Small factories and packing shops need a machine that picks parts from a tray, checks them by camera and sets them down beside people. The work is dusty, with drips from nearby processes, and many sites have no compressed air. They ask for a six-axis collaborative arm with a wrist camera, a protective suit, a vacuum gripper and its own stand, ready to run from our existing control box.

Dealers install and repair it, so they must be able to exchange a faulty joint on site. One person must be able to take the suit off for washing without unbolting the arm. After a power cut nothing may restart from a lost position. On an emergency stop the arm must hold still and the gripper must keep its part. The floor may be drilled.

We build and test small automation machines by hand on benches. We cannot wind motors or cut precision gear teeth.

| Item | Target or limit |
|---|---|
| Volume | 1,000 a year |
| Reach, shoulder axis to wrist centre | 900 mm |
| Payload besides the gripper | 4 kg |
| Repeatability | ±0.1 mm |
| Speed: base, shoulder, elbow / wrist | at least 160 / 200°/s |
| Turn of base and tool | at least ±240° |
| Tool drop if power fails at rest | at most 25 mm |
| Supply | 48 V DC, 220 W in usual duty; separate 24 V |
| Protection of the arm | IP54 |
| Tool face | ISO 9409-1-50-4-M6 |
| Mounting height | 600 to 800 mm |
| Footprint | at most 520 × 800 mm |
| Mass with stand | at most 70 kg |

The designer's answer:

**What the shoulder has to hold**

The worst case is the arm level and fully stretched, with the cups pointing outward. Links of 429 and 411.5 mm, and a wrist that reaches 256 mm to the cup lips, put a thin 4 kg part about 1.10 m from the shoulder axis. With estimated link masses, J2 must hold 9.81 × (8.0×0.21 + 3.7×0.69 + 3.6×0.86 + 1.8×1.00 + 4×1.10) = 133 Nm. The same sum from the elbow gives 61 Nm for J3, and from the wrist 14 Nm for J4. J5 sees about 11 Nm. J6 sees 2 to 3 Nm if the part hangs under one cup. J1 carries no weight in turning, only inertia: about 12 kg·m² at full stretch.

**Two sizes of joint, not one or six**

Six different joints would suit the loads best, but dealers would have to stock six spares. One size throughout fails on weight. The large motor and gear weigh 2.16 kg against 0.81 kg for the small ones, so three large wrist joints would add 4.1 kg at about 0.85 m, or 34 Nm more at J2. I use one large module for J1 to J3 and one small module for J4 to J6. J3's driver board differs, as it also fuses the wrist.

The forearm runs beside the upper arm, not in line with it. Their centre lines lie 130 mm apart, which leaves 42 mm between the bare tubes, so the elbow can fold to ±155° with the suit on.

**Gear and motor**

A planetary gear with 3 arcminutes of play would let the wrist move 0.8 mm at 0.95 m, far outside ±0.1 mm. I buy the motors ready wound, and hollow strain wave gears, sizes 25 and 17, with the toothed ring as output at 101:1. A crossed roller bearing carries each output.

| | Large | Small |
|---|---|---|
| Motor | 1.7 Nm, 3,100 rpm | 0.5 Nm, 3,800 rpm |
| Output at 77% efficiency | 132 Nm | 39 Nm |
| Peak, by current limit | 180 Nm | 54 Nm |
| Gear, mean / peak | 140 / 204 Nm | 39 / 54 Nm |
| Speed | 180°/s = 3,030 rpm | 225°/s = 3,790 rpm |

J1's 180 Nm peak brings the stretched arm to speed in about a fifth of a second. J3 to J6 have ample torque. J2 falls 1 Nm short.

**Knowing the angle after a power cut**

A magnetic ring gives the absolute angle of the motor shaft, but not which turn it is in. Neighbouring motor turns lie 360/101 = 3.56° apart at the output. A pair of small gears driven by the cable tube, with about 1° of play each way of the 1.78° allowed, is enough to tell them apart. The driver stores which turn J1 and J6 are in, as both travel more than one revolution. J4 and J5 would read alike at both ends of ±180°, so the controller keeps them within ±175°, where the ends read 10° apart.

**A brake that a small solenoid can release**

At the motor shaft, J2's load is only 133/101 = 1.3 Nm. A spring-applied friction brake would need its full clamping force lifted at every start. Here that is about 210 N, and a solenoid that fits beside the shaft gives 20 N.

So the friction disc stays clamped all the time, and the solenoid moves only a light plate with two catch pins. Without current, four small springs raise the pins into a ratchet on the shaft, which has eight teeth in the large joints and four in the small ones. The solenoid's 0.8 mm stroke becomes 3 mm through a 3.75:1 lever. The disc slips at 2.4 Nm, or 242 Nm at the joint, which is 1.8 times J2's load. It is also more than the gear's 204 Nm for repeated peaks, as the small joints' 0.75 × 101 = 76 Nm is more than their 54, so stops by the brake alone must stay rare, and the gears' maker has to say how many they bear. If the pins catch at speed, a tolerance ring under the ratchet gives way until the disc has come up to speed.

The price is a short drop. With four teeth the shaft may turn up to 90° before a tooth meets a pin. That is 0.9° at the joint, and with four teeth everywhere the cups could fall by 31 mm at full stretch. Eight teeth halve the angle in the large joints. J2 then lets the cups fall by 8.5 mm, J3 by 5.2 mm and J4 by 4.0 mm, up to 17.7 mm together.

**Housings, links and the collar that joins them**

Each housing is gravity die cast in A356, then bored and drilled. At 3,000 a year of each size this gives the side port and cored pocket without milling them from solid. It asks for 2° of draft and machining stock at the seats.

Links are drawn 6061 tube, 100 and 76 mm across with 2.5 mm walls, glued and pinned to their end pieces. The weakest place is the forearm's lap at the elbow, with a wall of 2.1 mm: the brake's 242 Nm over 8,570 mm³ gives 28 MPa, or about 85 MPa at the edges of the pin holes, against a yield of 240 MPa. The diameter is there for stiffness.

Every joint meets its neighbour in the same way: a spigot centres, two pins clock, and radial screws clamp. Two round pins beside a spigot would fix the same distance twice, so both pins are diamond-shaped. To exchange a joint, a dealer undoes the collars at both its ends, 24 M4 or 16 M3 screws in all, and some plugs.

**Wires through the middle**

Cables outside the arm would snag in the suit. Loose fine wires run through a tube in each joint, 19 or 11 mm in bore, and take the twist between their ties. They carry 48 V, 24 V, earth and EtherCAT from driver board to driver board. Two thin screened lines carry the camera's signal. J6 twists these most, by an estimated 2,100° a metre; the chosen grade bears 2,200, so their life is to be tested.

**Camera and gripper**

The camera sits in a milled aluminium tray, pinned to the end module so that it returns to its place after service. Its shell and bezel are moulded.

An ejector would need compressed air, so the gripper has a 24 V diaphragm pump with a non-return valve. Two 62 mm cups seal on about 60 mm. At 0.7 bar below ambient they pull 2 × 2,830 mm² × 0.07 MPa = 396 N. With friction of 0.5, a part held upright has 198 N against its 39 N. Drips can bring friction down to 0.2, which leaves 79 N or twice the weight, so upright parts must be moved gently. Cups of 50 mm would leave only 51 N. Oil can halve even the 79 N, to barely the weight, so oily parts must hang below the cups. The lips reach over the bar's screws, so the cups come off before the gripper is opened. The emergency stop cuts the 48 V once the brakes are in, but leaves the 24 V on for the pump.

**A suit in sections**

A one-piece bag would be wound up by base and tool joints that turn ±270°. Each link gets its own section of coated polyester, and the cuffs turn inside each other. Flat panels are die-cut; curved walls are heat-set over pads. Four zips, hook-and-loop tabs and elastic cuffs close it on the arm.

**The stand**

A frame welded from 60 × 3 mm steel tube would weigh 30 kg over its 5.6 m. Slotted aluminium profile of the same width weighs 19 kg; the steel would bring the station to about 71 kg. The profile is bolted together and carries a 10 mm steel plate.

Standing free, the loaded station resists tipping with 64 kg × 9.81 × 0.21 m = 132 Nm, no more than the arm's own 133 Nm. The feet therefore have 13 mm holes for floor anchors, which aren't in the model yet and have to be chosen for the floor.

**Order of assembly**

Each joint is built and tested aside. The gear goes in from the mouth, the brake from the back. The ratchet is pressed on while the shaft's front end stands on an anvil, so the ball bearings carry none of that force; only then does the output flange close the mouth. The arm grows from the stand outward. J1's wires are clamped and plugged from below, through a hatch in the plate. Caps, gripper and suit come last.

**Check against the brief**

- Reach: met, 429 + 411.5 + 106 = 946.5 mm against 900.
- Payload: missed narrowly at full stretch. J2 needs about 133 Nm, and a little more for the suit and for a thick part, whose centre lies beyond the lips; it gives 132 continuously. The 180 Nm peak covers passing through that pose, not waiting in it. An upper arm 40 mm shorter would save 9.81 × (8.0×0.02 + 13.1×0.04) = 7 Nm and keep 906 mm of reach. Its sleeve and the shoulder's limits over the stand have to be worked out with it, and the elbow could fold only to about ±152°: at ±155° the forearm would pass 164 mm from the shoulder axis, which its sleeve and the shoulder's drum take up entirely. The 126 Nm left would rest on estimated masses, with suit and thick part still to add, so J2's warming while it waits there must be tested.
- Repeatability: to be tested.
- Speed: met by the motor ratings, 180 and 225°/s against 160 and 200.
- Turn: met, ±270° against ±240°. The controller sets the limits; there are no hard stops.
- Drop at power failure: to be tested. At full stretch the ratchets let the cups fall by up to 8.5 + 5.2 + 4.0 = 17.7 mm, which leaves 7.3 mm for the fall during the pins' rise, and that must be measured. A cut at full speed lets the disc slip further. Of 18.8 mm from tooth to tooth on a large ratchet, a 7 mm tooth and a 7.5 mm pin leave 4.3 mm, which pass in 0.6 ms at full speed, too soon for a pin to rise; after a power cut the drivers therefore brake the shaft through the motor windings until the pins catch, and this is to be tested.
- Supply: 48 V and 24 V met; 220 W in usual duty to be tested.
- Existing control box: not shown. It must have EtherCAT, an isolated USB port for the camera and fuses of 12 and 2.5 A, give 1,300 W for a moment, take the braking energy, and open the 48 V only after the pins are in. I have to ask the buyer whether it does.
- IP54: to be tested. The gripper case has open vents and lies outside the claim.
- Tool face: met, four M6 on a 50 mm circle, with the 63 mm spigot, 31.5 mm recess and 6 mm pin hole.
- Mounting height: met, 700 mm, within 600 to 800.
- Footprint: met, 460 × 700 mm over the feet, of 520 × 800.
- Mass: met, about 60 kg of the 70 allowed.
- Lost position: missed at the ends of J2, otherwise to be tested, also at both ends of J4 and J5. J2 reads alike at both ends of its ±180°. It can't use all of that turn, as from about 100° on the upper sleeve can rub on the stand plate. Narrower limits for J2, and what holds the shoulder within them, have to be worked out.
- Hold on emergency stop: missed. Before the 48 V opens, the controller lets the pins rise and the drives lower each loaded joint slowly onto them. The arm doesn't drop, but it sinks by up to 17.7 mm, and I have to ask the buyer whether that counts as holding still. The gripper's vacuum stays on, but its hold isn't shown: a wet upright part bears only 79/4 − 9.81 = 9.9 m/s² vertically, so the stop's deceleration has to be set below that and tested.
- Exchange of a joint: possible on site, but the pins leave a little play until the screws are tight, so the joint's zero must be taught again.
- Suit off by one person: to be tested.
- Volume: the processes suit 1,000 a year; the bench hours for each arm have to be worked out.

There are no torque sensors. Contact with people has to be sensed from motor current, and that needs its own safety assessment. J1 alone can swing the cups at 3.14 × 1.10 = 3.5 m/s, and joints turning together make them faster, so safety scanners that see all round the stand must slow the arm to what that assessment allows before anyone comes within reach.

The model that follows doesn't have these scanners, the shorter upper arm or J2's narrower limits. The scanners' places on the stand, their fields and their safe inputs at the control box have to be worked out with the assessment, and until then work beside people is missed. I hold back the release until all three are done and the buyer has answered about the emergency stop and the control box.

design.py (build123d, millimetres) builds the pieces and their assembly, and ends with product, the parts list, where each made piece names the folder of its shop programs. Its other words: bodies: what moves as one, the first standing still; joins: how the copies of a body hold; joints: a tree, each at 0 in the pose drawn; stops: copies that meet at the end of a range; couples: gears, screws, belts and cables; followers: pushed along until they touch; springs: their two ends; order: each copy with the way it comes from, and how far; show: about six seconds of the product at work; stands: false if it is held, hung or bolted down; mounted: what a wall, door or bench holds; yearly: how many are made in a year; spec: the ratings, loads, sizes and flows of such a product; drives: what moves each axis; tools: tool points with their payload; harnesses: wires and cables with their ends, holds and runs, cut to length. Part 1 of 4:

FILE: design.py
"""Six-axis collaborative arm (900 mm reach, 4 kg) with wrist camera, protective suit, vacuum gripper and stand."""

from collections import defaultdict, namedtuple
from functools import cache
from math import acos, asin, atan, copysign, cos, degrees, exp, hypot, pi, radians, sin, tan
from types import SimpleNamespace

from build123d import *


# ---- Axes; angles count from the arm standing straight up
SHOULDER_HEIGHT = 145.2
UPPER_ARM = 429
FOREARM = 411.5
FOREARM_OFFSET = 47.7  # from the output face of J3; puts J5 122.3 beside J1
END_MODULE = 53.2  # from the output face of J6; puts the flange 113.2 from J5
POSE = (-31, -25.5, 103, -20, 120, 11.5)
TRAVEL = (270, 180, 155, 175, 175, 270)  # at 180 both ends of J4 and of J5 would read alike
GEAR_RATIO = 101  # 200 and 202 teeth, the toothed ring as output

# ---- Joint modules: z = 0 is the output face, the cap is at +z, the side port at +y
Wave = namedtuple("Wave", "width strip waves free")  # a wave spring washer
LARGE = SimpleNamespace(
    name="Large", gear="size 25, high torque, mean 140 Nm, peak 204 Nm", rated=132, peak=180, speed=180, motor="1.7 Nm 3100 rpm, with thermistor",
    phase_amps=14.5, phase_wire="AWG14", trunk_amps=4, trunk_wire="AWG20", data_wire="AWG26",
    mouth=20, mouth_r=59, barrel_r=62, chamber_r=58, rim=123, top=151,  # housing and cap
    port_z=82, port_y=64, port_r=58, port_floor=52, collar=10, spigot_r=54, dowel_r=48, screw=4, collar_screw=10, collar_count=12,
    ring_r=43, flex_r=31.5, ring_top=24, roller_top=42, brim_top=45, gear_top=49, gear_r=55,  # strain wave gear
    output_circle=38.5, output_seat=5, output_screw=25, gear_circle=51, gear_screw=35, flange_seal=65, plate_seal=91, cord=1.5,
    bearing="6807", journal=35, bearing_d=47, front_bearing=6, rear_bearing=36, seal_d=47, seal_w=5,
    bearing_wave=Wave(2.5, 0.4, 4, 3.5),  # 43 N at 700 MPa
    shaft_bore=25, tube_boss=(27, 22), cam_seat=37, cam_top=28, shoulder_d=39, rotor_seat=33, brake_seat=30, flat=14, clip_groove=28.6, clip=1.5,
    stator_r=44.5, air_r=26.5, stack=(54.5, 77.5), winding=4, deck=88.5, lead_r=42.5, lead_pitch=2.5, lead_hole=10,
    disc_r=38, window_r=29, slider_r=33, guide_r=24, ratchet_r=19.5, lever_x=29, solenoid_y=33, pivot_y=45, ratchet_teeth=8, ratchet_slip="8 to 16",
    brake_wave=Wave(6, 0.7, 4, 4.1),  # 210 N, so it slips at 2.4 Nm, 1.8 times what gravity asks of J2
    read_head="iC-MU", pole_pairs=64, pole_width=1.28,
    tube_d=22, tube_wall=1.5, neck_play=0.22, post_r=49, board_r=55, board_flat=41, teeth=56,
    tie_r=16, tube_plug_r=38, port_plug=(-22, 34), blades=(-27, 3), lengths=dict(motor=58, thermistor=60, brake=24, tube=29, port=40, tube_coax=55, port_coax=55),
    grams=dict(cam=140, flexspline=170, ring=250, inner=330, outer=420, stator=630, rotor=220, bearing=14))
SMALL = SimpleNamespace(
    name="Small", gear="size 17, mean 39 Nm, peak 54 Nm", rated=39, peak=54, speed=225, motor="0.5 Nm 3800 rpm",
    phase_amps=5, phase_wire="AWG20", trunk_amps=2.1, trunk_wire="AWG22", data_wire="AWG28",
    mouth=14, mouth_r=44, barrel_r=46, chamber_r=42.5, rim=91, top=122,
    port_z=60, port_y=46, port_r=43, port_floor=38, collar=8, spigot_r=39.5, dowel_r=35, screw=3, collar_screw=8, collar_count=8,
    ring_r=30.5, flex_r=22, ring_top=20, roller_top=33, brim_top=35, gear_top=38, gear_r=40,
    output_circle=27, output_seat=4, output_screw=20, gear_circle=37, gear_screw=25, flange_seal=46, plate_seal=65, cord=1,
    bearing="6804", journal=20, bearing_d=32, front_bearing=5, rear_bearing=26, seal_d=30, seal_w=4,
    bearing_wave=Wave(2.5, 0.4, 3, 3),  # 34 N at 640 MPa
    shaft_bore=14.5, tube_boss=(15.5, 16), cam_seat=22, cam_top=23, shoulder_d=23.5, rotor_seat=19, brake_seat=18, flat=8.4, clip_groove=17, clip=1.2,
    stator_r=32, air_r=18.5, stack=(43, 54), winding=3.5, deck=64.5, lead_r=31.5, lead_pitch=1.5, lead_hole=8,
    disc_r=28, window_r=21.5, slider_r=25, guide_r=17, ratchet_r=12.5, lever_x=21.5, solenoid_y=23.5, pivot_y=32, ratchet_teeth=4, ratchet_slip="3 to 6",
    brake_wave=Wave(4.5, 0.4, 4, 4.5),  # 90 N: slips at 0.75 Nm; 0.3 of wear or scatter changes that by an eighth
    read_head="iC-MU150", pole_pairs=32, pole_width=1.5,
    tube_d=13, tube_wall=1, neck_play=0.16, post_r=35, board_r=40, board_flat=28, teeth=40,
    tie_r=12, tube_plug_r=26, port_plug=(-15, 23), blades=(-19, 4), lengths=dict(motor=53, brake=24, tube=20, port=22, tube_coax=50, port_coax=45),
    grams=dict(cam=50, flexspline=65, ring=120, inner=125, outer=175, stator=210, rotor=60, bearing=9))
MODULES = (LARGE, LARGE, LARGE, SMALL, SMALL, SMALL)

FIT, COLLAR_FIT, PLATE_FIT = 0.02, 0.03, 0.04  # off the radius of a pilot, of the spigot in a collar, and of the bearing plate
DIAMOND_LAND, DIAMOND_RELIEF, DIAMOND_PLAY = 0.3, 30, 0.03  # a diamond pin's head: width of its lands in diameters, angle of its flats, clearance
DIAMOND_PRESS = 0.03  # on its shank, so that it neither turns nor walks in warm aluminium
PRESS, TUBE_PRESS = 0.03, 0.06  # on the diameter of the seats of the wave generator and of the cable tube
SLIP_FIT = 0.015  # on the radius of a seat in which a bearing's outer ring slides
SPLINE_PILOT, SPLINE_FIT = 2, 0.005  # the toothed ring's ground spigot in the crossed roller bearing
WAVE_HEIGHT = 2  # all wave springs work at one height
TUBE_SKIM, BOSS_GAP = 0.15, 0.5  # turned off the cable tube's ends, and between its boss and the input shaft
BOND = 0.05  # glue line
LEAD = 0.5  # lead-in chamfer
RIM_SLOPE = 18
CAST_DRAFT = 2
MOULD_DRAFT = 1
BEARING_WIDTH = 7
GEAR_SCREWS, OUTPUT_SCREWS = 12, 16  # their friction carries three times the peak torque
SCREW_RING = 13  # height of the housing's full wall round the gear screws' threads, behind the side port
CAP_WALL = 2.5
GASKET, GASKET_GAP = 3, 2  # closed-cell foam, free and squeezed
BAND_STRETCH = 0.025
POST_ANGLES = (30, -30, 150, -150)
FIRST_POST, POSTS = 18, (8, 7, 6, 15)  # under the encoder board; under the driver board, under the gear bridge, over the position board, and beside it
BOARD = 1.6
HEADER_PINS, HEADER_PITCH, HEADER_PIN, HEADER_HOLE = 8, 2, 0.5, 1
HEADER_BODY, HEADER_TAIL = 2, 0.5  # height of header and sockets; how far the pins stand out under the lowest board and over the top socket
READ_HEAD, READ_GAP, TRACK_PITCH = 0.9, 0.4, 3.6  # the motor encoder: height of its chip, air over the ring, from master track to nonius track
TUBE_PLUG_ANGLE = 225
BLADE_PITCH = 7
MOUNT, MOUNT_HOLE, MOUNT_EDGE = (6, 5, 4.5), 3, 3.5  # a cable tie's mount
GEAR_MODULE, GEAR_WIDTH, GEAR_HUB, GEAR_BACKLASH = 0.5, 3, 3, 0.12  # with the neck's play 1 degree each way, of the 1.78 that tell one motor turn from the next
GEAR_KEY, GEAR_FLOAT, GEAR_PRESS, GEAR_BRIDGE = 3, 0.3, 0.1, 3  # at 70 C the tube gear still grips, and its neck has 0.1 of play
SENSOR_BEARING, SENSOR_MAGNET, MAGNET_TOP = (10, 15, 3), (6, 2.5), 7.5  # 6700; the magnet's top over the driver board
HEAT_BRIDGE, HEAT_BRIDGE_X, HEAT_SCREW_Y = (28, 5), (-56, -48, -16.5), 9  # width and the arm's thickness; back and front of the post, tip of the arm
HEAT_GAP, HEAT_PAD, HEAT_LEAD_HOLE = 2.3, (19, 22, 1.5), 11  # under the driver board
THERMISTOR_PLUG = (-44, -13)

# ---- Brake; heights count from the housing's deck
LINING, DISC, RESILIENT, PRELOAD, SLIDER, LEVER, RATCHET = 0.5, 2, WAVE_HEIGHT, 2, 3, 1.5, 2  # thicknesses
BRAKE_RECESS = LINING + DISC + RESILIENT
SLIDER_Z, BRAKE_LIFT, RATCHET_Z, PIVOT_Z, BRIDGE_Z, SOLENOID_Z = 2.5, 3, 10, 8.7, 15, 20.5
SOLENOID, SOLENOID_STROKE, SOLENOID_FRAME, PLUNGER = (15, 18, 26), 0.8, 1.5, (7, 16)
SOLENOID_SCREWS, SOLENOID_SLOT = (SOLENOID_Z + 5.5, SOLENOID_Z + 17.5), 1.6
RATCHET_TOOTH, RATCHET_HUB, TOLERANCE_RING = (5.5, 7), (2.5, 6), (0.75, 5)  # height and width; wall and length; the same
FLANK_R, CATCH_GAP = 4.75, 0.7  # the hollow flanks cradle the catch pins, which pass this far from the ratchet's rim
Pin = namedtuple("Pin", "foot_d foot shank_d shank head_d")
PIN_HEAD, RIVET_PLAY = 0.8, 0.1
GUIDE_PIN, GUIDE_PLAY = Pin(5, DISC, 6, RESILIENT + SLIDER_Z + SLIDER + BRAKE_LIFT, 7.5), 0.2
CATCH_PIN = Pin(6, SLIDER, 7.5, RATCHET_Z - SLIDER_Z - SLIDER - 1, 0)
PIVOT_PIN = Pin(2, PRELOAD, 2.5, LEVER + 0.5, 4.5)
SPRING_WIRE, SPRING_D, SPRING_FREE, SPRING_COILS = 0.38, 7.1, 10.3, 5.5  # solid at 3.2; four lift the sliding plate's 0.6 N with 1.4 to 3 N; with weight and friction the lever of 3.75 : 1 asks up to 15 N of the solenoid

for s in (LARGE, SMALL):
    s.band_r = s.mouth_r + s.collar / 4
    s.boss_top = s.front_bearing + BEARING_WIDTH
    s.encoder_board = s.deck + PRELOAD + FIRST_POST
    s.driver_board = s.encoder_board + BOARD + POSTS[0]
    s.position_board = s.driver_board + BOARD + POSTS[1] + GEAR_BRIDGE
    s.shaft_top = s.encoder_board - READ_HEAD - READ_GAP
    s.tube = (1, s.driver_board + BOARD + GEAR_HUB + GEAR_KEY)
    s.tube_mouth = s.position_board + BOARD
    s.gear_centres = s.teeth * GEAR_MODULE
    s.header_x = s.board_r - 4.5
    s.lead_way = s.disc_r + 1 + s.lead_hole / 2  # a wall keeps the leads off the brake disc
    s.ball_bearing = (s.journal, s.bearing_d, BEARING_WIDTH)
    s.ratchet_seat = s.deck + RATCHET_Z + RATCHET - RATCHET_HUB[1]
    s.coax_sockets = (s.tube_d / 2 + 8, 8.5)
    s.catch_r = s.ratchet_r + CATCH_GAP + CATCH_PIN.shank_d / 2
    s.master_track = s.pole_pairs * s.pole_width / pi
    s.encoder_r = round(s.master_track + TRACK_PITCH / 2)
HEADER_LENGTH = LARGE.tube_mouth + HEADER_BODY - LARGE.encoder_board + 2 * HEADER_TAIL

# ---- Base and links
BASE_R, BASE_FLANGE, BASE_BOLTS, BASE_TURN = 90, 12, 78, -60
BASE_DOWEL, BASE_SLOT = 6, 8  # one dowel stands in a hole of the foot, the other in a slot of this length that points at the hole
BASE_WASHER = (5.25, 10, 0, 2)  # ISO 7089 M10
BASE_SEAT = SHOULDER_HEIGHT - LARGE.port_z
GLAND_Y, GLAND_Z, GLAND_THREAD, CABLE_D = 66, 32, 25, 16  # the hexagon's corners pass 3.3 over the flange
BASE_LEDGE, BASE_POST_R, BASE_POST_ANGLE, BASE_SPACERS = BASE_SEAT - 9, 48, -50, (8, 20)  # from the ledge to the base board, and on to the clamp bar
BASE_SPOT_FACE = 9  # under each standoff; it runs out over the edge of the ledge
CLAMP_BAR, CABLE_CLIP, CLIP_SCREW_X = (103, 10), (5.2, 1), 9  # length and side; bore and wall
BASE_PLUGS = dict(cable=(25, 16), trunk=(-25, 16), camera=(0, 26))
HATCH_D, HATCH_COVER, HATCH_SCREW_R = 110, (140, 2), 63  # a hand reaches the foot's plugs through the stand plate
UPPER_TUBE, FOREARM_TUBE, TUBE_WALL = 100, 76, 2.5
LINK_SHOULDER, LINK_LAP, LAP_SKIM, LAP_PIN = 6, 22, 0.4, (4, 10)  # the laps are turned true, glued, and clocked by four pins each
ELBOW_DEPTH, ELBOW_STUB, ELBOW_WALL = 94, 88, 4

# ---- End module and camera: z = 0 is the flange face, the camera is at -y
FLANGE_D, FLANGE_RECESS, FLANGE_CIRCLE = 63, 31.5, 50  # ISO 9409-1-50-4-M6
FLANGE_BACK, LIGHT_RING, END_BORE_R, END_FLOOR, END_SCREW_R = -12, 5, 33, -45, 37
SOCKET_Z, SOCKET_ANGLES, BUTTON_Z, BUTTON_ANGLES = -23, (76, 104), -41.1, (-14, 14, 166, 194)
TOOL_BOARD_R, TOOL_BOARD_SCREW_R, LIGHT_ANGLES = 32, 28, (30, 150, 210, 330)
PLUG_SLOT, PLUG_SLOT_X = (18, 8), 4.5  # the trunk's plug passes the tool board
LAMP_R, LIGHT_PIPE, LIGHT_Z, KEY_SEAT = TOOL_BOARD_R - 2, 2.4, FLANGE_BACK - 3.5, (10, 3)
TOOL_PLUGS, TOOL_MOUNT_X = dict(trunk=(-21, 0), digital=(6, 15), analogue=(-10, 16), camera=(0, -18), usb=(-12, -13.5)), -9
POD, POD_REAR, POD_CORNER, POD_Y, POD_WALL = (80, 56), (70, 53), 19, -76, 2
POD_BACK, POD_JOINT, POD_FLOOR, POD_LIP, SADDLE_FILLET = -50, -36, 4, 2, 6.2
POD_LEAD_Z, POD_PIN_X, POD_SCREW_Z, POD_SCREW_ANGLE, POD_EAR = -41, 11, -43, 36, (4.5, 10)
WINDOW, LENS_Y, LENS_D, PILOT_LAMP, PILOT_D = (68, 45), -79, 19, (26, -87), 5
POD_POSTS = [(x, y) for y in (-59, -93) for x in (-21, 21)]
POD_SPACERS, DIFFUSER, BEZEL = (70, 15), 2, 2.5
CAMERA, CAMERA_SCREW_X, POD_PIN = (29, 29, 42), 10, (3, 8)
LAMP_PLUG_X = 24
LAMP_BOARD_Z = POD_BACK + POD_FLOOR + POD_SPACERS[0]
DIFFUSER_Z = LAMP_BOARD_Z + BOARD + POD_SPACERS[1]
POD_FRONT = DIFFUSER_Z + DIFFUSER + BEZEL

# ---- Gripper
COUPLING_R, COUPLING, COUPLING_SEAT = 35, 8, 4
COUPLING_PIN, COUPLING_PIN_PROUD = (6, 16), 6  # for the pin hole of ISO 9409-1-50-4-M6
GRIPPER, GRIPPER_CORNER, GRIPPER_SPACER, GRIPPER_WALL = (78, 76), 22, 55, 2.5
GRIPPER_FRONT = COUPLING + GRIPPER_SPACER
GRIPPER_POSTS = [(x, y) for x in (-28, 28) for y in (-9, 9)]
DISPLAY, DISPLAY_Z, VENT, VENT_Z, VENT_PITCH = (24, 8), 36, (3.5, 14), 50.5, 8
GRIPPER_LEAD_Z = 19
BAR, BAR_HUB, BAR_CORNER, BAR_EYE_R, BAR_WAIST = 22, (70, 52), 12, 19, 30
CUP_PITCH, CUP_FRONT, LIP_D, BELLOWS_D, BELLOWS, STRAINER_D = 110, 120, 62, 36, 26, 20
BELLOWS_FOLDS, FOLD_PITCH, FOLD_DEPTH, FOLD_WALL, BELLOWS_FLOOR = 3, 5.6, 4.5, 0.9, 2.5  # about 3 N/mm, over a stroke of 8
STRAINER_Z = BELLOWS + 2.5
CUP_BEAD, PUMP_SEAL = 0.6, (5, 1.5)
PUMP, PUMP_SCREWS, SIDE_PORT_Y = (36, 20, 30), [(-13, -6), (13, -6)], 17.5
SWITCH, SWITCH_SCREWS = (22, 14), [(-8, -SIDE_PORT_Y), (8, -SIDE_PORT_Y)]
BAR_FLUTE, LEAD_CLIP_AT, NUT = 1.5, (-17, 47), (5.5, 2.4)  # depth; x and z of the clip's screw; ISO 4032 M3
KEY_WAY = 11  # the four flange screws and their key pass through the closed gripper
G_EIGHTH, G_EIGHTH_PITCH = 9.73, 0.907  # G1/8, ISO 228

# ---- Stand
STAND_HEIGHT, LOWER_RAIL, FOOT = 700, 130, (110, 60, 8)
PLATE = (360, 600, 10)
PROFILE, SLOT_PITCH, SLOT, SLOT_DEPTH = 60, 30, 8, 9
PROFILE_WEB = 3  # from boss to boss, in line with the screws that draw a leg onto its rails
PLATE_SCREWS = [(x, y) for x in (-135, 135) for y in (-160, 160)]
SPARE_HOLES = [(100, -220), (100, 220)]
LEG = STAND_HEIGHT - PLATE[2] - FOOT[2]
RAIL_HEIGHTS = (LOWER_RAIL, LEG - PROFILE / 2)

# ---- Suit. Each link has its own section, and the cuffs turn in each other
# Its flat panels are cut from the cloth; the curved walls are heat-set over a pad, not darted
CLOTH, ALLOWANCE = 1, 6  # every seam is a lap of coated cloth: the front wall over the back, and both turned in under lids and flat panels
CUFFS = {LARGE.name: (2, 22), SMALL.name: (5, 15)}  # elastic, from and to along the module
ZIP, ZIP_CHAIN, ZIP_SLIDER, WRIST_ZIP = (298, 24, 0.5), (6, 2), (12, 10, 2), (225, 18)
FLAP, FLAP_AT, PIPING, BINDING = (76, 266), (4, 205), 3, (6, 2.5)
WELT, DRUM_WELT_Z, CROSS_WELT, LONG_WELT = 1.5, 138, (429, -45, 36), (33, 335, 422)  # fine piping; on the forearm sleeve: z and its reach in y, y and its reach in z
TAB, SKIRT_SLIT, SKIRT_TABS = (16, 24, 2), 0.2, (14, 34)
LOOP_R, LOOP_CORD, LOOP_ANGLE = 6, 2.5, 202
SKIRT = [(0, 136), (5, 133), (20, 117), (42, 93), (57, 80)]  # height, radius
CABLE_ARCH = [(50, 52, 56), (131, 30, 44)]  # distance, half width, height
DRUM = [(-14, 77, 0), (20, 76, 0), (90, 77, 0), (142, 78, 0), (LARGE.top, 74.5, 0)]  # z, radius, shift away from the port
WRIST_COVER = [(10, 52, 1), (34, 54, 3), (75, 52.5, 1), (112, 49.5, 0), (123, 45.5, 0)]
# Sleeves, in rows along the joint axes: y, reach past the first and the second axis, half widths at four stations
SLEEVE_STATIONS = (0, 0.25, 0.65, 1)
UPPER_FRONT = [(-61, 66, 66, 66, 58, 58, 66), (-45, 67, 69, 68, 65, 66, 71), (20, 66, 70, 69, 68, 76, 84), (70, 65, 68, 72, 74, 84, 92), (92, 46, 50, 56, 60, 68, 74)]
UPPER_BACK = [(-61, 66, 66, 66, 38, 58, 74), (-45, 67, 69, 68, 52, 64, 77), (20, 66, 70, 69, 64, 68, 76), (70, 65, 68, 67, 60, 62, 70), (92, 46, 50, 48, 42, 44, 52)]
FORE_FRONT = [(-83, 60, 18, 41, 20, 14, 18), (-68, 84, 44, 57, 36, 30, 42), (-40, 98, 54, 68, 56, 52, 55), (10, 93, 55, 78, 72, 66, 61), (50, 76, 52, 75, 72, 66, 58)]
FORE_BACK = [(-83, 60, 18, 41, 18, 14, 18), (-68, 84, 44, 54, 31, 28, 44), (-40, 98, 54, 62, 48, 47, 54), (10, 93, 55, 67, 58, 54, 55), (50, 76, 52, 68, 58, 52, 52)]
# Folds: from y, z to y, z, width, height
UPPER_FOLDS = [(-25, 365, 35, 225, 13, 10), (35, 225, 75, 170, 11, 6), (-50, 215, 30, 150, 14, 5), (-45, 300, 5, 215, 16, -4), (25, 385, 80, 335, 8, 6),
               (-50, 80, -15, 45, 7, 4), (10, 110, 70, 40, 12, 3), (-45, -8, 85, -4, 5, 3)]
FORE_FOLDS = [(-52, 380, -30, 200, 14, 4), (-30, 385, 42, 425, 6, 3), (25, 290, 45, 400, 6, 3), (-20, 60, 20, 260, 18, -3), (-45, 20, -5, -20, 10, 2)]
DRUM_FOLDS = [(-40, 10, 30, 60, 14, -2), (-70, 138, 60, 138, 5, 1.5), (-10, 125, 25, 85, 9, 1.5)]
WRIST_FOLDS = [(-40, 30, -5, 100, 8, 3), (-15, 20, 10, 45, 6, 2), (-45, 75, -20, 104, 6, 1.5)]
HOOD_FOLDS = [(-100, -20, -62, 20, 7, 3), (-100, 26, -70, 32, 4, 2)]
Sleeve = namedtuple("Sleeve", "front back length folds holes zipped")  # zipped: which of the two flat panels faces the joints
UPPER_SLEEVE = Sleeve(UPPER_FRONT, UPPER_BACK, UPPER_ARM, UPPER_FOLDS, (LARGE.band_r + CLOTH,) * 2, 0)
FORE_SLEEVE = Sleeve(FORE_FRONT, FORE_BACK, FOREARM, FORE_FOLDS, (LARGE.band_r + 2.5, SMALL.band_r + CLOTH), 1)
DRUM_CUFF, WRIST_CUFF = (LARGE.band_r + 6, LARGE.port_y + LARGE.mouth), (SMALL.band_r + 3.2, SMALL.port_y + 9)  # radius and reach
HOOD_EDGE, HOOD_BACK, HOOD_R = -29, -53, 56
HOOD_NECK = -END_MODULE - SMALL.collar - 1
HOOD_COLLAR = [(HOOD_NECK, SMALL.band_r + 6), (HOOD_NECK + 15, HOOD_R - 1), (HOOD_EDGE, HOOD_R)]
HOOD = [*((HOOD_EDGE - lap, 37.5, 30, -76.5) for lap in (ALLOWANCE, 0)), (5, 39.5, 30.5, -77), (POD_FRONT - 6, 41.2, 29.4, POD_Y), (POD_FRONT + CLOTH, 41.1, 29.1, POD_Y)]  # z, half width, half height, centre

# ---- Nets of the plugs, from pin 1
TRUNK_NETS = ("+48V", "GND") * 3 + ("+24V", "PE", "TXP", "TXN", "RXP", "RXN")
TOOL_NETS = dict(digital=("+24V_TOOL", "DI0", "DI1", "DI2", "DO0", "DO1", "DO2", "GND"), analogue=("+24V_SENSOR", None, None, "AI", "GND"), camera=("+5V", "GND", "LAMP_ON"))
BRAKE_NETS, THERMISTOR_NETS, USB_NETS = ("+48V_BRAKE", "BRAKE"), ("MOTOR_HEAT", None, "GND"), ("SCREEN", "USB_P", "USB_N")

# ---- Threads and screw heads
PITCH = {2: 0.4, 3: 0.5, 4: 0.7, 5: 0.8, 6: 1, 8: 1.25, 10: 1.5}
CAP_HEAD = {2: (3.8, 1.5), 3: (5.5, 2.5), 4: (7, 3), 6: (10, 5), 8: (13, 6), 10: (16, 8)}  # diameter, key
BUTTON_HEAD = {3: (5.7, 2), 4: (7.6, 2.5)}
CLEAR = {2: 2.4, 3: 3.4, 4: 4.5, 6: 6.6, 8: 9, 10: 11}

UP, DOWN = (0, 0, 1), (0, 0, -1)
ON_BASE = (Align.CENTER, Align.CENTER, Align.MIN)
FLIP = Rot(180, 0, 0)

# A hole from `at`; thread is the tapped length, sink a countersink's diameter, kind "drill", "ream" or "flat"
Bore = namedtuple("Bore", "at along d depth thread kind sink pitch", defaults=(0, "drill", 0, 0))


# ======== Modelling helpers

def polar(r, angle):
    return r * cos(radians(angle)), r * sin(radians(angle))


def circle_of(r, count, start=0):
    return [polar(r, start + 360 * k / count) for k in range(count)]


def outline(points, plane=Plane.XY):
    return plane * Face(Wire.make_polygon([(*p, 0) for p in points]))


def turn(profile, mode=Mode.ADD):
    """Revolves (r, z) points about Z."""
    revolve(outline(profile, Plane.XZ), Axis.Z, mode=mode)


def ring(inner_r, outer_r, z0, z1):
    return [(inner_r, z0), (outer_r, z0), (outer_r, z1), (inner_r, z1)]


def broken(profile, *corners, by=LEAD):
    """The profile with a chamfer at the numbered corners."""
    points = []
    for k, p in enumerate(profile):
        if k in corners:
            for q in (profile[k - 1], profile[(k + 1) % len(profile)]):
                share = by / hypot(q[0] - p[0], q[1] - p[1])
                points.append((p[0] + (q[0] - p[0]) * share, p[1] + (q[1] - p[1]) * share))
        else:
            points.append(p)
    return points


def tap_drill(hole):
    return round((hole.d - (hole.pitch or PITCH[hole.d])) * 10 + 0.01) / 10


def drill(holes):
    """Takes the holes out of the part being built."""
    cutters = []
    for h in holes:
        r = tap_drill(h) / 2 if h.thread else h.d / 2
        mouth = [(h.sink / 2, 0), (h.d / 2, (h.sink - h.d) / 2)] if h.sink else [(h.d / 2, 0)]
        step = [(h.d / 2, h.thread), (r, h.thread)] if h.thread else []
        point = 0 if h.kind == "flat" else r * tan(radians(31))
        cutter = Solid.revolve(outline([(0, 0), *mouth, *step, (r, h.depth), (0, h.depth + point)], Plane.XZ), 360, Axis.Z)
        cutters.append(Plane(h.at, z_dir=h.along) * cutter)
    add(cutters, mode=Mode.SUBTRACT)


def tapped(at, along, d, length, pitch=0):
    return Bore(at, along, d, length + 2 * (pitch or PITCH[d]), length, pitch=pitch)


def point(place, *xyz):
    return tuple((place * Pos(*xyz)).position)


def way(place, xyz):
    return tuple((place * Pos(*xyz)).position - place.position)


def moved(place, holes):
    return [h._replace(at=point(place, *h.at), along=way(place, h.along)) for h in holes]


def radial(r, angle, z):
    """A place on a cylinder, its z pointing outward."""
    return Rot(0, 0, angle) * Pos(r, 0, z) * Rot(0, 90, 0)


def rounded(size, corner, y=0, z=0, grow=0):
    with BuildSketch(Plane((0, y, z)), mode=Mode.PRIVATE) as sketch:
        RectangleRounded(size[0] + 2 * grow, size[1] + 2 * grow, corner + grow)
    return sketch.sketch.face()


def lean(height, angle=MOULD_DRAFT):
    return height * tan(radians(angle))


def make_ring(inner_r, outer_r, z0, z1):
    with BuildPart() as piece:
        turn(ring(inner_r, outer_r, z0, z1))
    return piece.part


def make_wave_spring(outer_r, wave):
    """A wave spring washer, as pressed."""
    width, strip, waves, _ = wave
    swing = (WAVE_HEIGHT - strip) / 2 + 0.03
    rims = [Edge.make_spline([Vector(*polar(r, a), (WAVE_HEIGHT - strip) / 2 - swing * cos(radians(waves * a))) for a in range(0, 360, 5)], periodic=True) for r in (outer_r - width, outer_r)]
    with BuildPart() as spring:
        add(Solid.extrude(Face.make_surface_from_curves(*rims), (0, 0, strip)))
    return spring.part


# ======== Suit

def through(rows, level):
    """The row at any level, on smooth curves through the given rows that never overshoot them."""
    k = max(i for i in range(len(rows) - 1) if i == 0 or rows[i][0] <= level)
    rates = [[(v - u) / (b[0] - a[0]) for u, v in zip(a, b)] for a, b in zip(rows, rows[1:])]
    slopes = [rates[0], *([2 * p * q / (p + q) if p * q > 0 else 0 for p, q in zip(a, b)] for a, b in zip(rates, rates[1:])), rates[-1]]
    if not rows[0][0] < level < rows[-1][0]:
        end = 0 if level <= rows[0][0] else -1
        return [a + p * (level - rows[end][0]) for a, p in zip(rows[end], slopes[end])][1:]
    h = rows[k + 1][0] - rows[k][0]
    t = (level - rows[k][0]) / h
    return [(1 + 2 * t) * (1 - t) ** 2 * a + t * (1 - t) ** 2 * h * p + t * t * (3 - 2 * t) * b + t * t * (t - 1) * h * q
            for a, b, p, q in zip(rows[k], rows[k + 1], slopes[k], slopes[k + 1])][1:]


def folded(x, y, z, folds):
    """A panel's half width with its folds, which die out toward the seam at x = 0."""
    rise = 0
    for y0, z0, y1, z1, width, height in folds:
        t = min(max(((y - y0) * (y1 - y0) + (z - z0) * (z1 - z0)) / hypot(y1 - y0, z1 - z0) ** 2, 0), 1)
        rise += height * exp(-(hypot(y - y0 - t * (y1 - y0), z - z0 - t * (z1 - z0)) / width) ** 2)
    return x * (1 + rise / 65)


def ease(side):
    """A front half is one thickness larger than its back, so that it laps over it."""
    return CLOTH * (side > 0)


def drape(curve, first, last, lay, inside, ends, grow, spacing=5):
    """Lofts half a body through curve(level), which runs from seam to seam. inside: the room under the cloth;
    ends: each "open", "closed", or "seam", where the allowance is turned in and its edge skived."""
    def stride(level):
        below, above = curve(level - 0.5), curve(level + 0.5)
        return spacing * len(below) / sum(hypot(1, q[0] - p[0], q[1] - p[1]) for p, q in zip(below, above))

    def section(level, cloth, margin=0):
        points = curve(level)
        around = [(-points[1][0], points[1][1]), *points, (-points[-2][0], points[-2][1])]
        for i, (p, q) in enumerate(zip(curve(level - 0.5), curve(level + 0.5))):
            normal = Vector(around[i + 2][1] - around[i][1], around[i][0] - around[i + 2][0]).normalized()
            depth = margin + cloth * hypot(1, (Vector(q) - Vector(p)).dot(normal))
            points[i] = (points[i][0] - depth * normal.X, points[i][1] - depth * normal.Y)
        tangents = [Vector(lay(points[1][0], 0, 0)), Vector(lay(-points[-2][0], 0, 0))]
        edge = Edge.make_spline([Vector(lay(*p, level)) for p in points], tangents, parameters=list(range(len(points))), scale=False)
        return Wire([edge, Edge.make_line(edge @ 1, edge @ 0)])

    levels = [first - 2 * stride(first)]
    while len(levels) < 3 or levels[-3] < last:
        levels.append(levels[-1] + stride(levels[-1] + stride(levels[-1]) / 2))
    body = Solid.make_loft([section(level, CLOTH * inside - grow) for level in levels])
    for level, inward, end in zip((first, last), (1, -1), ends):
        body = body.split(Plane(lay(0, 0, level + inward * CLOTH * (inside and end != "open")), z_dir=lay(0, 0, inward)))
        if inside and end == "seam":
            body += Solid.make_loft([section(level, 0, ALLOWANCE), Pos(lay(0, 0, inward * CLOTH)) * section(level, 0, ALLOWANCE - CLOTH)], ruled=True)
    return body


def cuff(r, start, along, length, side, inside):
    """Half a cuff, or the room in it."""
    return Solid.make_cylinder(r - CLOTH * inside, length, Plane(start, x_dir=Vector(side, 0, 0).cross(Vector(along)), z_dir=along), 180)


def sleeve_curve(sleeve, side, y):
    """Half of a sleeve's section, as (x, z) from seam to seam. The back wall lies smooth"""
    (low, high, *widths), length = through(sleeve.front if side > 0 else sleeve.back, y), sleeve.length
    stations = [(-length, widths[0]), *((length * f, w) for f, w in zip(SLEEVE_STATIONS, widths)), (2 * length, widths[-1])]
    quarter = [pi / 2 * k / 12 for k in range(12)]
    points = [(widths[0] * sin(a), -low * cos(a)) for a in quarter]
    points += [(through(stations, length * k / 48)[0], length * k / 48) for k in range(49)]
    points += [(widths[-1] * sin(a), length + high * cos(a)) for a in quarter[::-1]]
    return [(folded(x, y, z, sleeve.folds), z) for x, z in points] if side > 0 else points


def sleeve_seams(sleeve):
    """y of the two seams between the walls and the flat panels."""
    return sleeve.front[0][0] + CLOTH, sleeve.front[-1][0] - CLOTH


def sleeve_body(sleeve, side, inside):
    seams = sleeve_seams(sleeve)
    body = drape(lambda y: sleeve_curve(sleeve, side, y), *seams, lambda x, z, y: (side * x, y, z), inside, ("seam", "seam"), ease(side))
    if inside:  # the allowance is cut back at the cuffs
        inward = 1 - 2 * sleeve.zipped
        body += [Solid.make_cone(r, r + CLOTH, CLOTH, Plane((0, seams[sleeve.zipped], z), (0, 0, side * inward), (0, inward, 0)), 180) for z, r in zip((0, sleeve.length), sleeve.holes)]
    return body


def barrel_curve(rows, folds, z):
    r, shift = through(rows, z)
    points = [polar(r, -90 + 180 * k / 24) for k in range(25)]
    return [(folded(x, y - shift, z, folds), y - shift) for x, y in points]


def barrel_body(rows, folds, side, inside, foot, grow=0):
    return drape(lambda z: barrel_curve(rows, folds, z), rows[0][0], rows[-1][0], lambda x, y, z: (side * x, y, z), inside, (foot, "seam"), grow, 4)


@cache
def drum_form(side, inside):
    body = barrel_body(DRUM, DRUM_FOLDS, side, inside, "open", ease(side))
    return body + cuff(DRUM_CUFF[0] + ease(side), (0, 0, LARGE.port_z), (0, 1, 0), DRUM_CUFF[1], side, inside)


@cache
def upper_sleeve_form(side, inside):
    return sleeve_body(UPPER_SLEEVE, side, inside)


@cache
def forearm_sleeve_form(side, inside):
    return sleeve_body(FORE_SLEEVE, side, inside)


@cache
def wrist_cover_form(side, inside):
    body = barrel_body(WRIST_COVER, WRIST_FOLDS, side, inside, "closed")
    body += cuff(WRIST_CUFF[0], (0, 0, SMALL.port_z), (0, 1, 0), WRIST_CUFF[1], side, inside)
    return body + cuff(SMALL.band_r + 2 * CLOTH, (0, 0, WRIST_COVER[0][0] + 2), DOWN, 2.5, side, inside)


@cache
def hood_form(side, inside):
    """The collar round the end module, and the back of the camera's hood, which laps over the camera's sleeve."""
    t = CLOTH * inside - ease(side)
    _, width, height, centre = HOOD[0]
    with BuildPart() as form:
        extrude(rounded((2 * width, 2 * height + 24), POD_CORNER + CLOTH, centre + 12, HOOD_BACK + t, CLOTH - t), HOOD_EDGE - HOOD_BACK - t)
        fillet(form.faces().sort_by(Axis.Z)[0].edges(), 6 - t)
        turn([(0, HOOD_NECK), *((r - t, z) for z, r in HOOD_COLLAR), (0, HOOD_EDGE)])
        split(bisect_by=Plane((0, 0, 0), z_dir=(side, 0, 0)))
    return form.part


@cache
def camera_sleeve_form(side, inside):
    def curve(z):
        width, height, centre = through(HOOD, z)
        r = POD_CORNER + CLOTH
        quarter = [((width - r) * k / 5, -height) for k in range(5)]
        quarter += [(width - r + x, r - height + y) for x, y in (polar(r, -90 + 90 * k / 7) for k in range(8))] + [(width, (r - height) / 2)]
        points = [*quarter, (width, 0), *((x, -y) for x, y in quarter[::-1])]
        return [(folded(x, centre + y, z, HOOD_FOLDS), centre + y) for x, y in points]
    return drape(curve, HOOD[0][0], HOOD[-1][0], lambda x, y, z: (side * x, y, z), inside, ("open", "seam"), ease(side))


def openings(outside, room):
    """The pairs of flat faces, of a form and of its room, that lie in one plane: seams, hems and cuffs."""
    flats = [form.faces().filter_by(GeomType.PLANE) + [f for f in form.faces() if f.geom_type != GeomType.PLANE and abs(f.position_at(0.5, 0.5).X) < 1e-6 and f.is_planar]
             for form in (outside, room)]
    return [(a, b) for a in flats[0] for b in flats[1]
            if a.normal_at().dot(b.normal_at()) > 0.999 and abs((a.center() - b.center()).dot(a.normal_at())) < 0.01 and (a.center() - b.center()).length < 30]


def make_panel(form, side):
    """One half of a section of the suit; side is 1 at +x and -1 at -x."""
    outside, room = form(side, False), form(side, True)
    pairs = openings(outside, room)
    cloth = [f for f in outside.faces() + room.faces() if not any(f in pair for pair in pairs)]
    hems = [f for a, b in pairs for f in (Sketch([a]) - b).faces()]
    with BuildPart() as panel:
        add(Solid(Shell(cloth + hems)).fix())
    return panel.part


def seam_face(half):
    return min(half.faces(), key=lambda f: f.bounding_box().size.X)


def make_front(form):
    """Its allowance runs on over the back."""
    wall, front, back = make_panel(form, 1), *(seam_face(form(side, False)) for side in (1, -1))
    with BuildPart() as panel:
        extrude((Sketch([front]) - Face(back.outer_wire().offset_2d(CLOTH / 10))).faces(), ALLOWANCE, (-1, 0, 0))
        add(wall)
    return panel.part


@cache
def skirt_form(side, inside):
    t = CLOTH * inside
    slope = lambda z: through(SKIRT, z + 0.5)[0] - through(SKIRT, z - 0.5)[0]
    flank = [(r - t * hypot(1, slope(z)), z) for z, r in SKIRT]
    with BuildPart() as form:
        with BuildSketch(Plane.YZ):
            with BuildLine():
                Spline(*flank)
                Polyline(flank[-1], (0, SKIRT[-1][0]), (0, 0), flank[0])
            make_face()
        revolve(axis=Axis.Z)
        for distance, width, height in CABLE_ARCH:  # the cable lifts the hem
            with BuildSketch(Plane.XZ.offset(distance)):
                Ellipse(width - t, height - t)
                split(bisect_by=Plane.ZX)
        loft()
        split(bisect_by=Plane.XZ.offset(CABLE_ARCH[-1][0]), keep=Keep.BOTTOM)
    return form.part


def make_skirt():
    cone = make_panel(skirt_form, 0)
    with BuildPart() as skirt:
        add(cone)
        Box(2 * SKIRT[0][1], SKIRT_SLIT, 3 * SKIRT[-1][0], align=(Align.MAX, Align.CENTER, Align.CENTER), mode=Mode.SUBTRACT)
    return skirt.part


def make_sleeve_panel(sleeve, zipped):
    """A flat side of a sleeve. The one toward the joints opens from cuff to cuff."""
    seam = sleeve.zipped if zipped else 1 - sleeve.zipped
    front, back = (sleeve_curve(sleeve, side, sleeve_seams(sleeve)[seam]) for side in (1, -1))
    with BuildPart() as panel:
        with BuildSketch():
            with BuildLine():
                Spline(*front, *((-x, z) for x, z in back[-2:0:-1]), periodic=True)
            make_face()
            if zipped:
                for z, r in zip((0, sleeve.length), sleeve.holes):
                    with Locations((0, z)):
                        Circle(r, mode=Mode.SUBTRACT)
                Rectangle(ZIP_CHAIN[0], sleeve.length, align=(Align.CENTER, Align.MIN), mode=Mode.SUBTRACT)
        extrude(amount=CLOTH)
    return panel.part


def make_zip():
    """Closed. z = 0 is the face of its tapes that is sewn to the panel. Its teeth are left out"""
    length, width, tape = ZIP
    with BuildPart() as fastener:
        with Locations((0, 0, -tape)):
            Box(width, length, tape, align=ON_BASE)
        Box(ZIP_CHAIN[0], length, ZIP_CHAIN[1])
        with BuildSketch(Plane((0, (length - ZIP_SLIDER[0]) / 2, CLOTH))):
            RectangleRounded(ZIP_SLIDER[1], ZIP_SLIDER[0], 3)
        extrude(amount=ZIP_SLIDER[2])
        with BuildSketch(Plane((0, length / 2 - ZIP_SLIDER[0] - 2, CLOTH + ZIP_SLIDER[2]))):  # the pull
            SlotOverall(20, 7, rotation=90)
            with Locations((0, -6)):
                Circle(2, mode=Mode.SUBTRACT)
        extrude(amount=1)
    return fastener.part


def wrist_cover_section(grow):
    """The cover's outline along its zip, so far outside the cloth."""
    hem, top, ledge, mouth = WRIST_COVER[0][0], WRIST_COVER[-1][0], SMALL.port_z + WRIST_CUFF[0] + grow, WRIST_CUFF[1]
    back, front = ([(barrel_curve(WRIST_COVER, [], z)[end][1] + side * grow, z) for z in levels]
                   for end, side, levels in ((0, -1, (*range(hem, top - 2, 4), top)), (-1, 1, (top, (top + ledge) / 2, ledge))))
    with BuildSketch(Plane.YZ, mode=Mode.PRIVATE) as section:
        with BuildLine():
            Spline(*back)
            Polyline(back[-1], *((y, z + CLOTH + grow) for y, z in (back[-1], front[0])), front[0])
            Spline(*front)
            Polyline(front[-1], (mouth, ledge), (mouth, hem), back[0])
        make_face()
    return section.sketch


def make_wrist_zip():
    """Closed. It is stitched onto the two halves of a wrist cover: from the lower cuff up the back, over the lid and down to the side port. Its teeth are left out"""
    with BuildPart() as fastener:
        extrude(wrist_cover_section(CLOTH + ZIP_SLIDER[2]), ZIP_SLIDER[1] / 2, both=True)
        split(bisect_by=Plane.XY.offset(WRIST_COVER[0][0] + ZIP_SLIDER[0]), keep=Keep.BOTTOM)
        extrude(wrist_cover_section(ZIP_CHAIN[1]), ZIP_CHAIN[0] / 2, both=True)
        extrude(wrist_cover_section(ZIP[2]), WRIST_ZIP[1] / 2, both=True)
        extrude(wrist_cover_section(0), WRIST_ZIP[1], both=True, mode=Mode.SUBTRACT)
    return fastener.part


def make_flap():
    with BuildPart() as flap:
        extrude(rounded(FLAP, 6), CLOTH)
    return flap.part


def make_cord(d, points):
    with BuildPart() as cord:
        with BuildLine():
            path = Spline(*points)
        with BuildSketch(Plane(path @ 0, z_dir=path % 0)):
            Circle(d / 2)
        sweep(path=path)
    return cord.part


def on_sleeve(sleeve, y, z, d):
    """The middle of a cord that is stitched to a sleeve's front."""
    return through([p[::-1] for p in sleeve_curve(sleeve, 1, y)], z)[0] + ease(1) + d / 2 - 0.2, y, z


def make_piping():
    """The piped seam across the foot of the upper sleeve."""
    first, last = sleeve_seams(UPPER_SLEEVE)
    return make_cord(PIPING, [on_sleeve(UPPER_SLEEVE, y, 0, PIPING) for y in range(first + 4, last - 4, 7)])


def make_cross_welt():
    z, *reach = CROSS_WELT
    return make_cord(WELT, [on_sleeve(FORE_SLEEVE, y, z, WELT) for y in range(*reach, 4)])


def make_long_welt():
    y, *reach = LONG_WELT
    return make_cord(WELT, [on_sleeve(FORE_SLEEVE, y, z, WELT) for z in range(*reach, 4)])


def make_drum_welt():
    """It runs round the drum under the lid, and ends on each side of the cuff."""
    half = [Vector(p) for p in barrel_curve(DRUM, DRUM_FOLDS, DRUM_WELT_Z) if p[1] < LARGE.port_y]
    girth = [Vector(-p.X, p.Y) for p in half[:0:-1]] + half
    return make_cord(WELT, [p + p.normalized() * (WELT / 2 - 0.2 + ease(p.X + 2 * ALLOWANCE)) + Vector(0, 0, DRUM_WELT_Z) for p in girth])


def make_drum_binding():
    r, (width, thickness) = DRUM_CUFF[0], BINDING
    with BuildPart() as binding:
        with BuildSketch() as front:
            Circle(r + ease(1))
            split(bisect_by=Plane.YZ.offset(-ALLOWANCE))
        turn(ring(r, r + thickness, 0, width))
        extrude(front.sketch, width, mode=Mode.SUBTRACT)
    return binding.part


def make_drum_lid():
    return make_ring(0, DRUM[-1][1], 0, CLOTH)


def make_wrist_cover_lid():
    """One half; the zip runs between the two."""
    with BuildPart() as lid:
        Cylinder(WRIST_COVER[-1][1], CLOTH, align=ON_BASE)
        split(bisect_by=Plane.YZ)
    return lid.part


def make_cuff(s):
    # Its hook-and-loop ends are drawn closed into a ring
    return make_ring(s.band_r, s.band_r + CLOTH, *CUFFS[s.name])


def make_tab():
    with BuildPart() as tab:
        extrude(rounded(TAB, 3), TAB[2])
    return tab.part


def make_loop():
    with BuildPart() as loop:
        with BuildSketch():
            with Locations((LOOP_R, 0)):
                Circle(LOOP_CORD / 2)
        revolve(axis=Axis((0, 0, 0), (0, -1, 0)), revolution_arc=180)
    return loop.part


def make_hood_edging():
    """Half of the foam edging that closes the hood round the end module."""
    _, width, height, centre = HOOD[0]
    with BuildPart() as edging:
        with BuildSketch():
            Circle(HOOD_R)
            Circle(SMALL.port_r, mode=Mode.SUBTRACT)
            with Locations((0, centre + 2)):
                RectangleRounded(2 * width + 1, 2 * height + 5, POD_CORNER + 6, mode=Mode.SUBTRACT)
            split(bisect_by=Plane.YZ)
        extrude(amount=ALLOWANCE)
    return edging.part


def make_camera_edging():
    with BuildPart() as edging:
        extrude(rounded(POD, POD_CORNER, grow=CLOTH), CLOTH)
        extrude(rounded(POD, POD_CORNER, grow=CLOTH / 2 - ALLOWANCE), CLOTH, mode=Mode.SUBTRACT)
    return edging.part


# ======== The coupling between modules and links: a spigot centres it in a collar, two diamond pins clock it, and a ring of radial screws clamps it. z = 0 is the seat

def collar_screws(s, r):
    return [radial(r, 360 * (k + 0.5) / s.collar_count, s.collar / 2) for k in range(s.collar_count)]


def dowel_holes(s, along):
    return [Bore((side * s.dowel_r, 0, 0), along, s.screw, s.collar / 2 + 0.5, kind="ream") for side in (1, -1)]


def collar_holes(s):
    return [Bore(tuple(p.position), way(p, DOWN), CLEAR[s.screw], s.port_r - s.spigot_r + 1.5) for p in collar_screws(s, s.port_r + 1)] + dowel_holes(s, DOWN)


def spigot_holes(s, length):
    return [tapped(tuple(p.position), way(p, DOWN), s.screw, length) for p in collar_screws(s, s.spigot_r)] + dowel_holes(s, UP)


def collar_bore(s):
    return [(s.spigot_r + LEAD, s.collar), (s.spigot_r, s.collar - LEAD), (s.spigot_r, 0)]


def dowel_pads(s, depth):
    """Two ribs under the seat of a cast collar."""
    return [Solid.make_cone(7, 7 + lean(depth + 20, CAST_DRAFT), depth + 20, Plane((side * (s.dowel_r + 3), 0, 20), x_dir=(side, 0, 0), z_dir=DOWN)) for side in (1, -1)]


def port(s):
    return Pos(0, s.port_y, s.port_z) * Rot(-90, 0, 0)


# ======== Joint module: housing and cap

def rim_plane(s, lift=0):
    return Plane(Pos(0, 0, s.rim) * Rot(RIM_SLOPE, 0, 0)).offset(lift)


def posts(s):
    return [polar(s.post_r, a) for a in POST_ANGLES]


def post_tops(s):
    return [s.position_board + BOARD + POSTS[2]] * 2 + [s.driver_board + BOARD + POSTS[3]] * 2

def housing_outside(s, stock=0):
    with BuildPart() as body:
        turn([(0, s.mouth - stock), (s.mouth_r, s.mouth - stock), (s.mouth_r, s.mouth + 2.5), (s.barrel_r, s.port_z - 6), (s.barrel_r, s.top), (0, s.top)])
        split(bisect_by=rim_plane(s, stock), keep=Keep.BOTTOM)
        with BuildSketch(Plane((0, 0, s.port_z), x_dir=UP, z_dir=(0, 1, 0))):
            Circle(s.port_r)
        extrude(amount=s.port_y + s.collar + stock)
    return body.part


def port_room(s, stock=0):
    """The cored pocket behind the side port; its upper half opens into the board chamber."""
    depth, above = s.port_y - s.barrel_r / 2, s.collar + stock
    with BuildPart() as room:
        turn([(0, above), (s.spigot_r - 3 + lean(above, CAST_DRAFT), above), (s.spigot_r - 3 - lean(depth, CAST_DRAFT), -depth), (0, -depth)])
        add(dowel_pads(s, depth), mode=Mode.SUBTRACT)
    with BuildPart() as pocket:
        add(port(s) * room.part)
        turn([(0, 0), (s.mouth_r - 0.5, 0), (s.mouth_r - 0.5, s.gear_top + SCREW_RING), (s.port_floor, s.gear_top + 18), (s.port_floor, s.deck + stock), (0, s.deck + stock)], Mode.SUBTRACT)
    return pocket.part


def housing_bores(s):
    """From the mouth: gear seat, stator seat, room for the winding, ledge and recess of the brake, deck, board chamber."""
    roof, seat = s.stack[1] + s.winding + 1, s.stator_r + BOND
    return [(s.gear_r + LEAD, s.mouth), (s.gear_r, s.mouth + LEAD), (s.gear_r, s.gear_top), (seat + LEAD, s.gear_top), (seat, s.gear_top + LEAD),
            (seat, s.stack[1]), (s.stator_r - 1, s.stack[1]), (s.stator_r - 1, roof), (s.disc_r - 4, roof), (s.disc_r - 4, s.deck - BRAKE_RECESS),
            (s.disc_r, s.deck - BRAKE_RECESS), (s.disc_r, s.deck), (s.chamber_r, s.deck), (s.chamber_r, s.top)]


def gear_screws(s):
    return circle_of(s.gear_circle, GEAR_SCREWS, 180 / GEAR_SCREWS)


def output_screws(s):
    return circle_of(s.output_circle, OUTPUT_SCREWS, 180 / OUTPUT_SCREWS)


def housing_holes(s):
    reach = s.ring_top + 1 + s.gear_screw - s.gear_top + 1.2
    return ([tapped((x, y, s.gear_top), UP, s.screw, reach) for x, y in gear_screws(s)]
            + [tapped((x, y, s.deck), DOWN, 3, 5.5) for x, y in posts(s)] + [tapped((x, y, s.deck), DOWN, 3, 7.5) for x, y in HEAT_SCREWS if s is LARGE]
            + [Bore((-s.lead_way, 0, s.deck), DOWN, s.lead_hole, s.deck - s.stack[1] - 2, kind="flat")]
            + moved(port(s), collar_holes(s)))


def make_housing(s):
    outside, pocket = housing_outside(s), port_room(s)
    with BuildPart() as housing:
        add(outside)
        add(pocket, mode=Mode.SUBTRACT)
        turn([(0, s.mouth), *housing_bores(s), (0, s.top)], Mode.SUBTRACT)
        revolve(port(s) * outline([(0, s.collar), *collar_bore(s), (0, 0)], Plane.XZ), Axis(port(s)), mode=Mode.SUBTRACT)
        drill(housing_holes(s))
    return housing.part


def make_cap(s):
    low = s.rim - s.barrel_r * tan(radians(RIM_SLOPE))
    with BuildPart() as cap:
        for wall, mode in ((0, Mode.ADD), (CAP_WALL, Mode.SUBTRACT)):
            with BuildPart(mode=mode) as dome:
                turn([(0, low), (s.barrel_r - wall, low), (s.barrel_r - wall - lean(s.top - low), s.top - wall), (0, s.top - wall)])
                fillet(dome.edges().sort_by(Axis.Z)[-1], 6 - wall)
        split(bisect_by=rim_plane(s, GASKET_GAP))
        for (x, y), z in zip(posts(s), post_tops(s)):  # screw wells
            with Locations((x, y, z)):
                Cone(5, 5 + lean(s.top - z), s.top - z - 1.5, align=ON_BASE)
                Cylinder(CLEAR[3] / 2, CAP_WALL, align=ON_BASE, mode=Mode.SUBTRACT)
            with Locations((x, y, z + CAP_WALL)):
                Cone(3.2, 3.2 + lean(s.top - z), s.top - z, align=ON_BASE, mode=Mode.SUBTRACT)
    return cap.part


def make_gasket(s):
    with BuildPart() as gasket:
        with BuildSketch():
            Ellipse(s.barrel_r / cos(radians(RIM_SLOPE)), s.barrel_r, rotation=90)
            Ellipse(s.chamber_r / cos(radians(RIM_SLOPE)), s.chamber_r, rotation=90, mode=Mode.SUBTRACT)
        extrude(amount=GASKET)
    return gasket.part


def slide_ring_sizes(s):
    """A foam ring pushes it onto the next link's collar, where it closes the joint's gap."""
    return s.mouth_r - 3, s.mouth_r, s.collar + FIT, s.mouth - GASKET_GAP


def gap_band_sizes(s):
    # The bore as it is before the band is stretched on, the outside as after
    return round(s.mouth_r * (1 - BAND_STRETCH) * 2) / 2, s.band_r, s.collar + 0.5, s.mouth + 2.5


def make_foam_ring(s):
    return make_ring(s.gear_r + LEAD, s.mouth_r, 0, GASKET)


def make_slide_ring(s):
    return make_ring(*slide_ring_sizes(s))


def make_gap_band(s):
    return make_ring(*gap_band_sizes(s))


# ======== Joint module: drive train

def seal_groove(s, bore):
    """Middle radius, width and depth of the face groove of an O-ring."""
    return (bore + s.cord) / 2, s.cord + 0.5, 0.8 * s.cord


def bearing_recess(s):
    """Round the cable tube's boss, for the front bearing and its wave washer: inner and outer radius, floor."""
    return s.tube_boss[0] / 2, s.bearing_d / 2 + SLIP_FIT, s.front_bearing - WAVE_HEIGHT


def output_flange_profile(s):
    tube, bore, top = s.tube_d / 2 - TUBE_SKIM - TUBE_PRESS / 2, s.tube_d / 2 - s.tube_wall, s.tube_boss[1]
    boss, seat, floor = bearing_recess(s)
    return broken([(bore, 0), (s.spigot_r - COLLAR_FIT, 0), (s.spigot_r - COLLAR_FIT, s.collar), (s.flex_r - FIT, s.collar), (s.flex_r - FIT, s.boss_top),
                   (seat, s.boss_top), (seat, floor), (boss, floor), (boss, top), (tube, top), (tube, s.tube[0]), (bore, s.tube[0])], 0, 1, 4, 5, 9)


def output_flange_holes(s):
    spots = output_screws(s)
    return ([Bore((x, y, 0), UP, CLEAR[s.screw], s.collar + 0.5) for x, y in spots]
            + [Bore((x, y, 0), UP, 2 * s.screw, s.output_seat, kind="flat") for x, y in spots] + spigot_holes(s, s.collar_screw - 2.7))


def make_output_flange(s):
    r, width, depth = seal_groove(s, s.flange_seal)
    with BuildPart() as flange:
        turn(output_flange_profile(s))
        turn(ring(r - width / 2, r + width / 2, s.collar - depth, s.collar), Mode.SUBTRACT)
        drill(output_flange_holes(s))
    return flange.part


def bearing_plate_profile(s):
    seat, web = s.bearing_d / 2 + SLIP_FIT, s.rear_bearing + BEARING_WIDTH
    return broken([(seat, s.rear_bearing), (seat + 3.5, s.rear_bearing), (seat + 3.5, s.brim_top), (s.gear_r - PLATE_FIT, s.brim_top), (s.gear_r - PLATE_FIT, s.gear_top),
                   (s.seal_d / 2, s.gear_top), (s.seal_d / 2, s.gear_top - s.seal_w), (seat - 2.5, s.gear_top - s.seal_w), (seat - 2.5, web), (seat, web)], 0, 1, 4, 5)


def bearing_plate_holes(s):
    return [Bore((x, y, s.brim_top), UP, CLEAR[s.screw], s.gear_top - s.brim_top + 0.5) for x, y in gear_screws(s)]


def make_bearing_plate(s):
    r, width, depth = seal_groove(s, s.plate_seal)
    with BuildPart() as plate:
        turn(bearing_plate_profile(s))
        turn(ring(r - width / 2, r + width / 2, s.brim_top, s.brim_top + depth), Mode.SUBTRACT)
        drill(bearing_plate_holes(s))
    return plate.part


def shaft_steps(s):
    """Diameter, from, to: front journal, cam seat, shoulder, rear journal with the seal's track, rotor seat, brake seat."""
    levels = (s.front_bearing, s.boss_top, s.cam_top, s.rear_bearing, s.stack[0], s.ratchet_seat, s.shaft_top)
    return list(zip((s.journal + 0.01, s.cam_seat + PRESS, s.shoulder_d, s.journal + 0.01, s.rotor_seat, s.brake_seat), levels, levels[1:]))


def clip_groove(s):
    z = s.deck + RATCHET_Z + RATCHET
    return s.clip_groove / 2, z, z + s.clip + 0.1  # DIN 471


def shaft_mouth(s):
    """The counterbore that clears the cable tube's boss: radius and end."""
    return s.tube_boss[0] / 2 + BOSS_GAP, s.tube_boss[1] + 2 * BOSS_GAP


def input_shaft_profile(s):
    flank, (mouth, end) = [(d / 2, z) for d, z0, z1 in shaft_steps(s) for z in (z0, z1)], shaft_mouth(s)
    return broken([(mouth, s.front_bearing), *flank, (s.shaft_bore / 2, s.shaft_top), (s.shaft_bore / 2, end), (mouth, end)], 1, 3, 8, 12, by=0.3)


def encoder_seat(s):
    return clip_groove(s)[2] + 0.5


def make_input_shaft(s):
    r, z0, z1 = clip_groove(s)
    with BuildPart() as shaft:
        turn(input_shaft_profile(s))
        turn(ring(r, s.brake_seat, z0, z1), Mode.SUBTRACT)
        with Locations((0, s.flat + 2, encoder_seat(s))):  # flat for the encoder disc's set screw
            Box(s.rotor_seat, 4, s.shaft_top, align=ON_BASE, mode=Mode.SUBTRACT)
    return shaft.part


def cable_tube_sizes(s):
    return s.tube_d / 2 - s.tube_wall, s.tube_d / 2, *s.tube


def tube_foot(s):
    """The turned end that is pressed into the output flange."""
    r, end = s.tube_d / 2 - TUBE_SKIM, s.tube_boss[1] + 1
    return [(r - 0.3, s.tube[0]), (r, s.tube[0] + 0.6), (r, end), (s.tube_d / 2, end + TUBE_SKIM)]


def tube_head(s):
    """The turned end onto which the tube gear is pressed."""
    r, end = s.tube_d / 2 - TUBE_SKIM, s.tube[1] - GEAR_KEY - LEAD
    return [(r - 0.15, s.tube[1]), (r, s.tube[1] - 0.3), (r, end), (s.tube_d / 2, end - TUBE_SKIM)]


def make_cable_tube(s):
    bore, _, start, end = cable_tube_sizes(s)
    with BuildPart() as tube:
        turn([(bore, start), *tube_foot(s), *tube_head(s)[::-1], (bore, end)])
        with Locations((0, 0, s.tube[1] - GEAR_KEY)):  # slots that drive the tube gear
            Box(s.tube_d, GEAR_KEY, GEAR_KEY, align=ON_BASE, mode=Mode.SUBTRACT)
    return tube.part


def gear_screw_holes(s):
    return [Bore((x, y, 0), UP, CLEAR[s.screw], s.gear_top) for x, y in gear_screws(s)]


def make_wave_generator(s):
    r, low = s.flex_r - 0.9, s.boss_top + 1
    with BuildPart() as cam:  # the oval is drawn round
        turn([(s.cam_seat / 2, low), (r, low), (r, s.ring_top), (s.cam_seat / 2 + 3, s.ring_top), (s.cam_seat / 2 + 3, s.cam_top), (s.cam_seat / 2, s.cam_top)])
        for z in (low, s.ring_top - 1.5):  # between the rings of its thin ball bearing
            turn(ring(r - 5, r - 1.2, z, z + 1.5), Mode.SUBTRACT)
    return cam.part
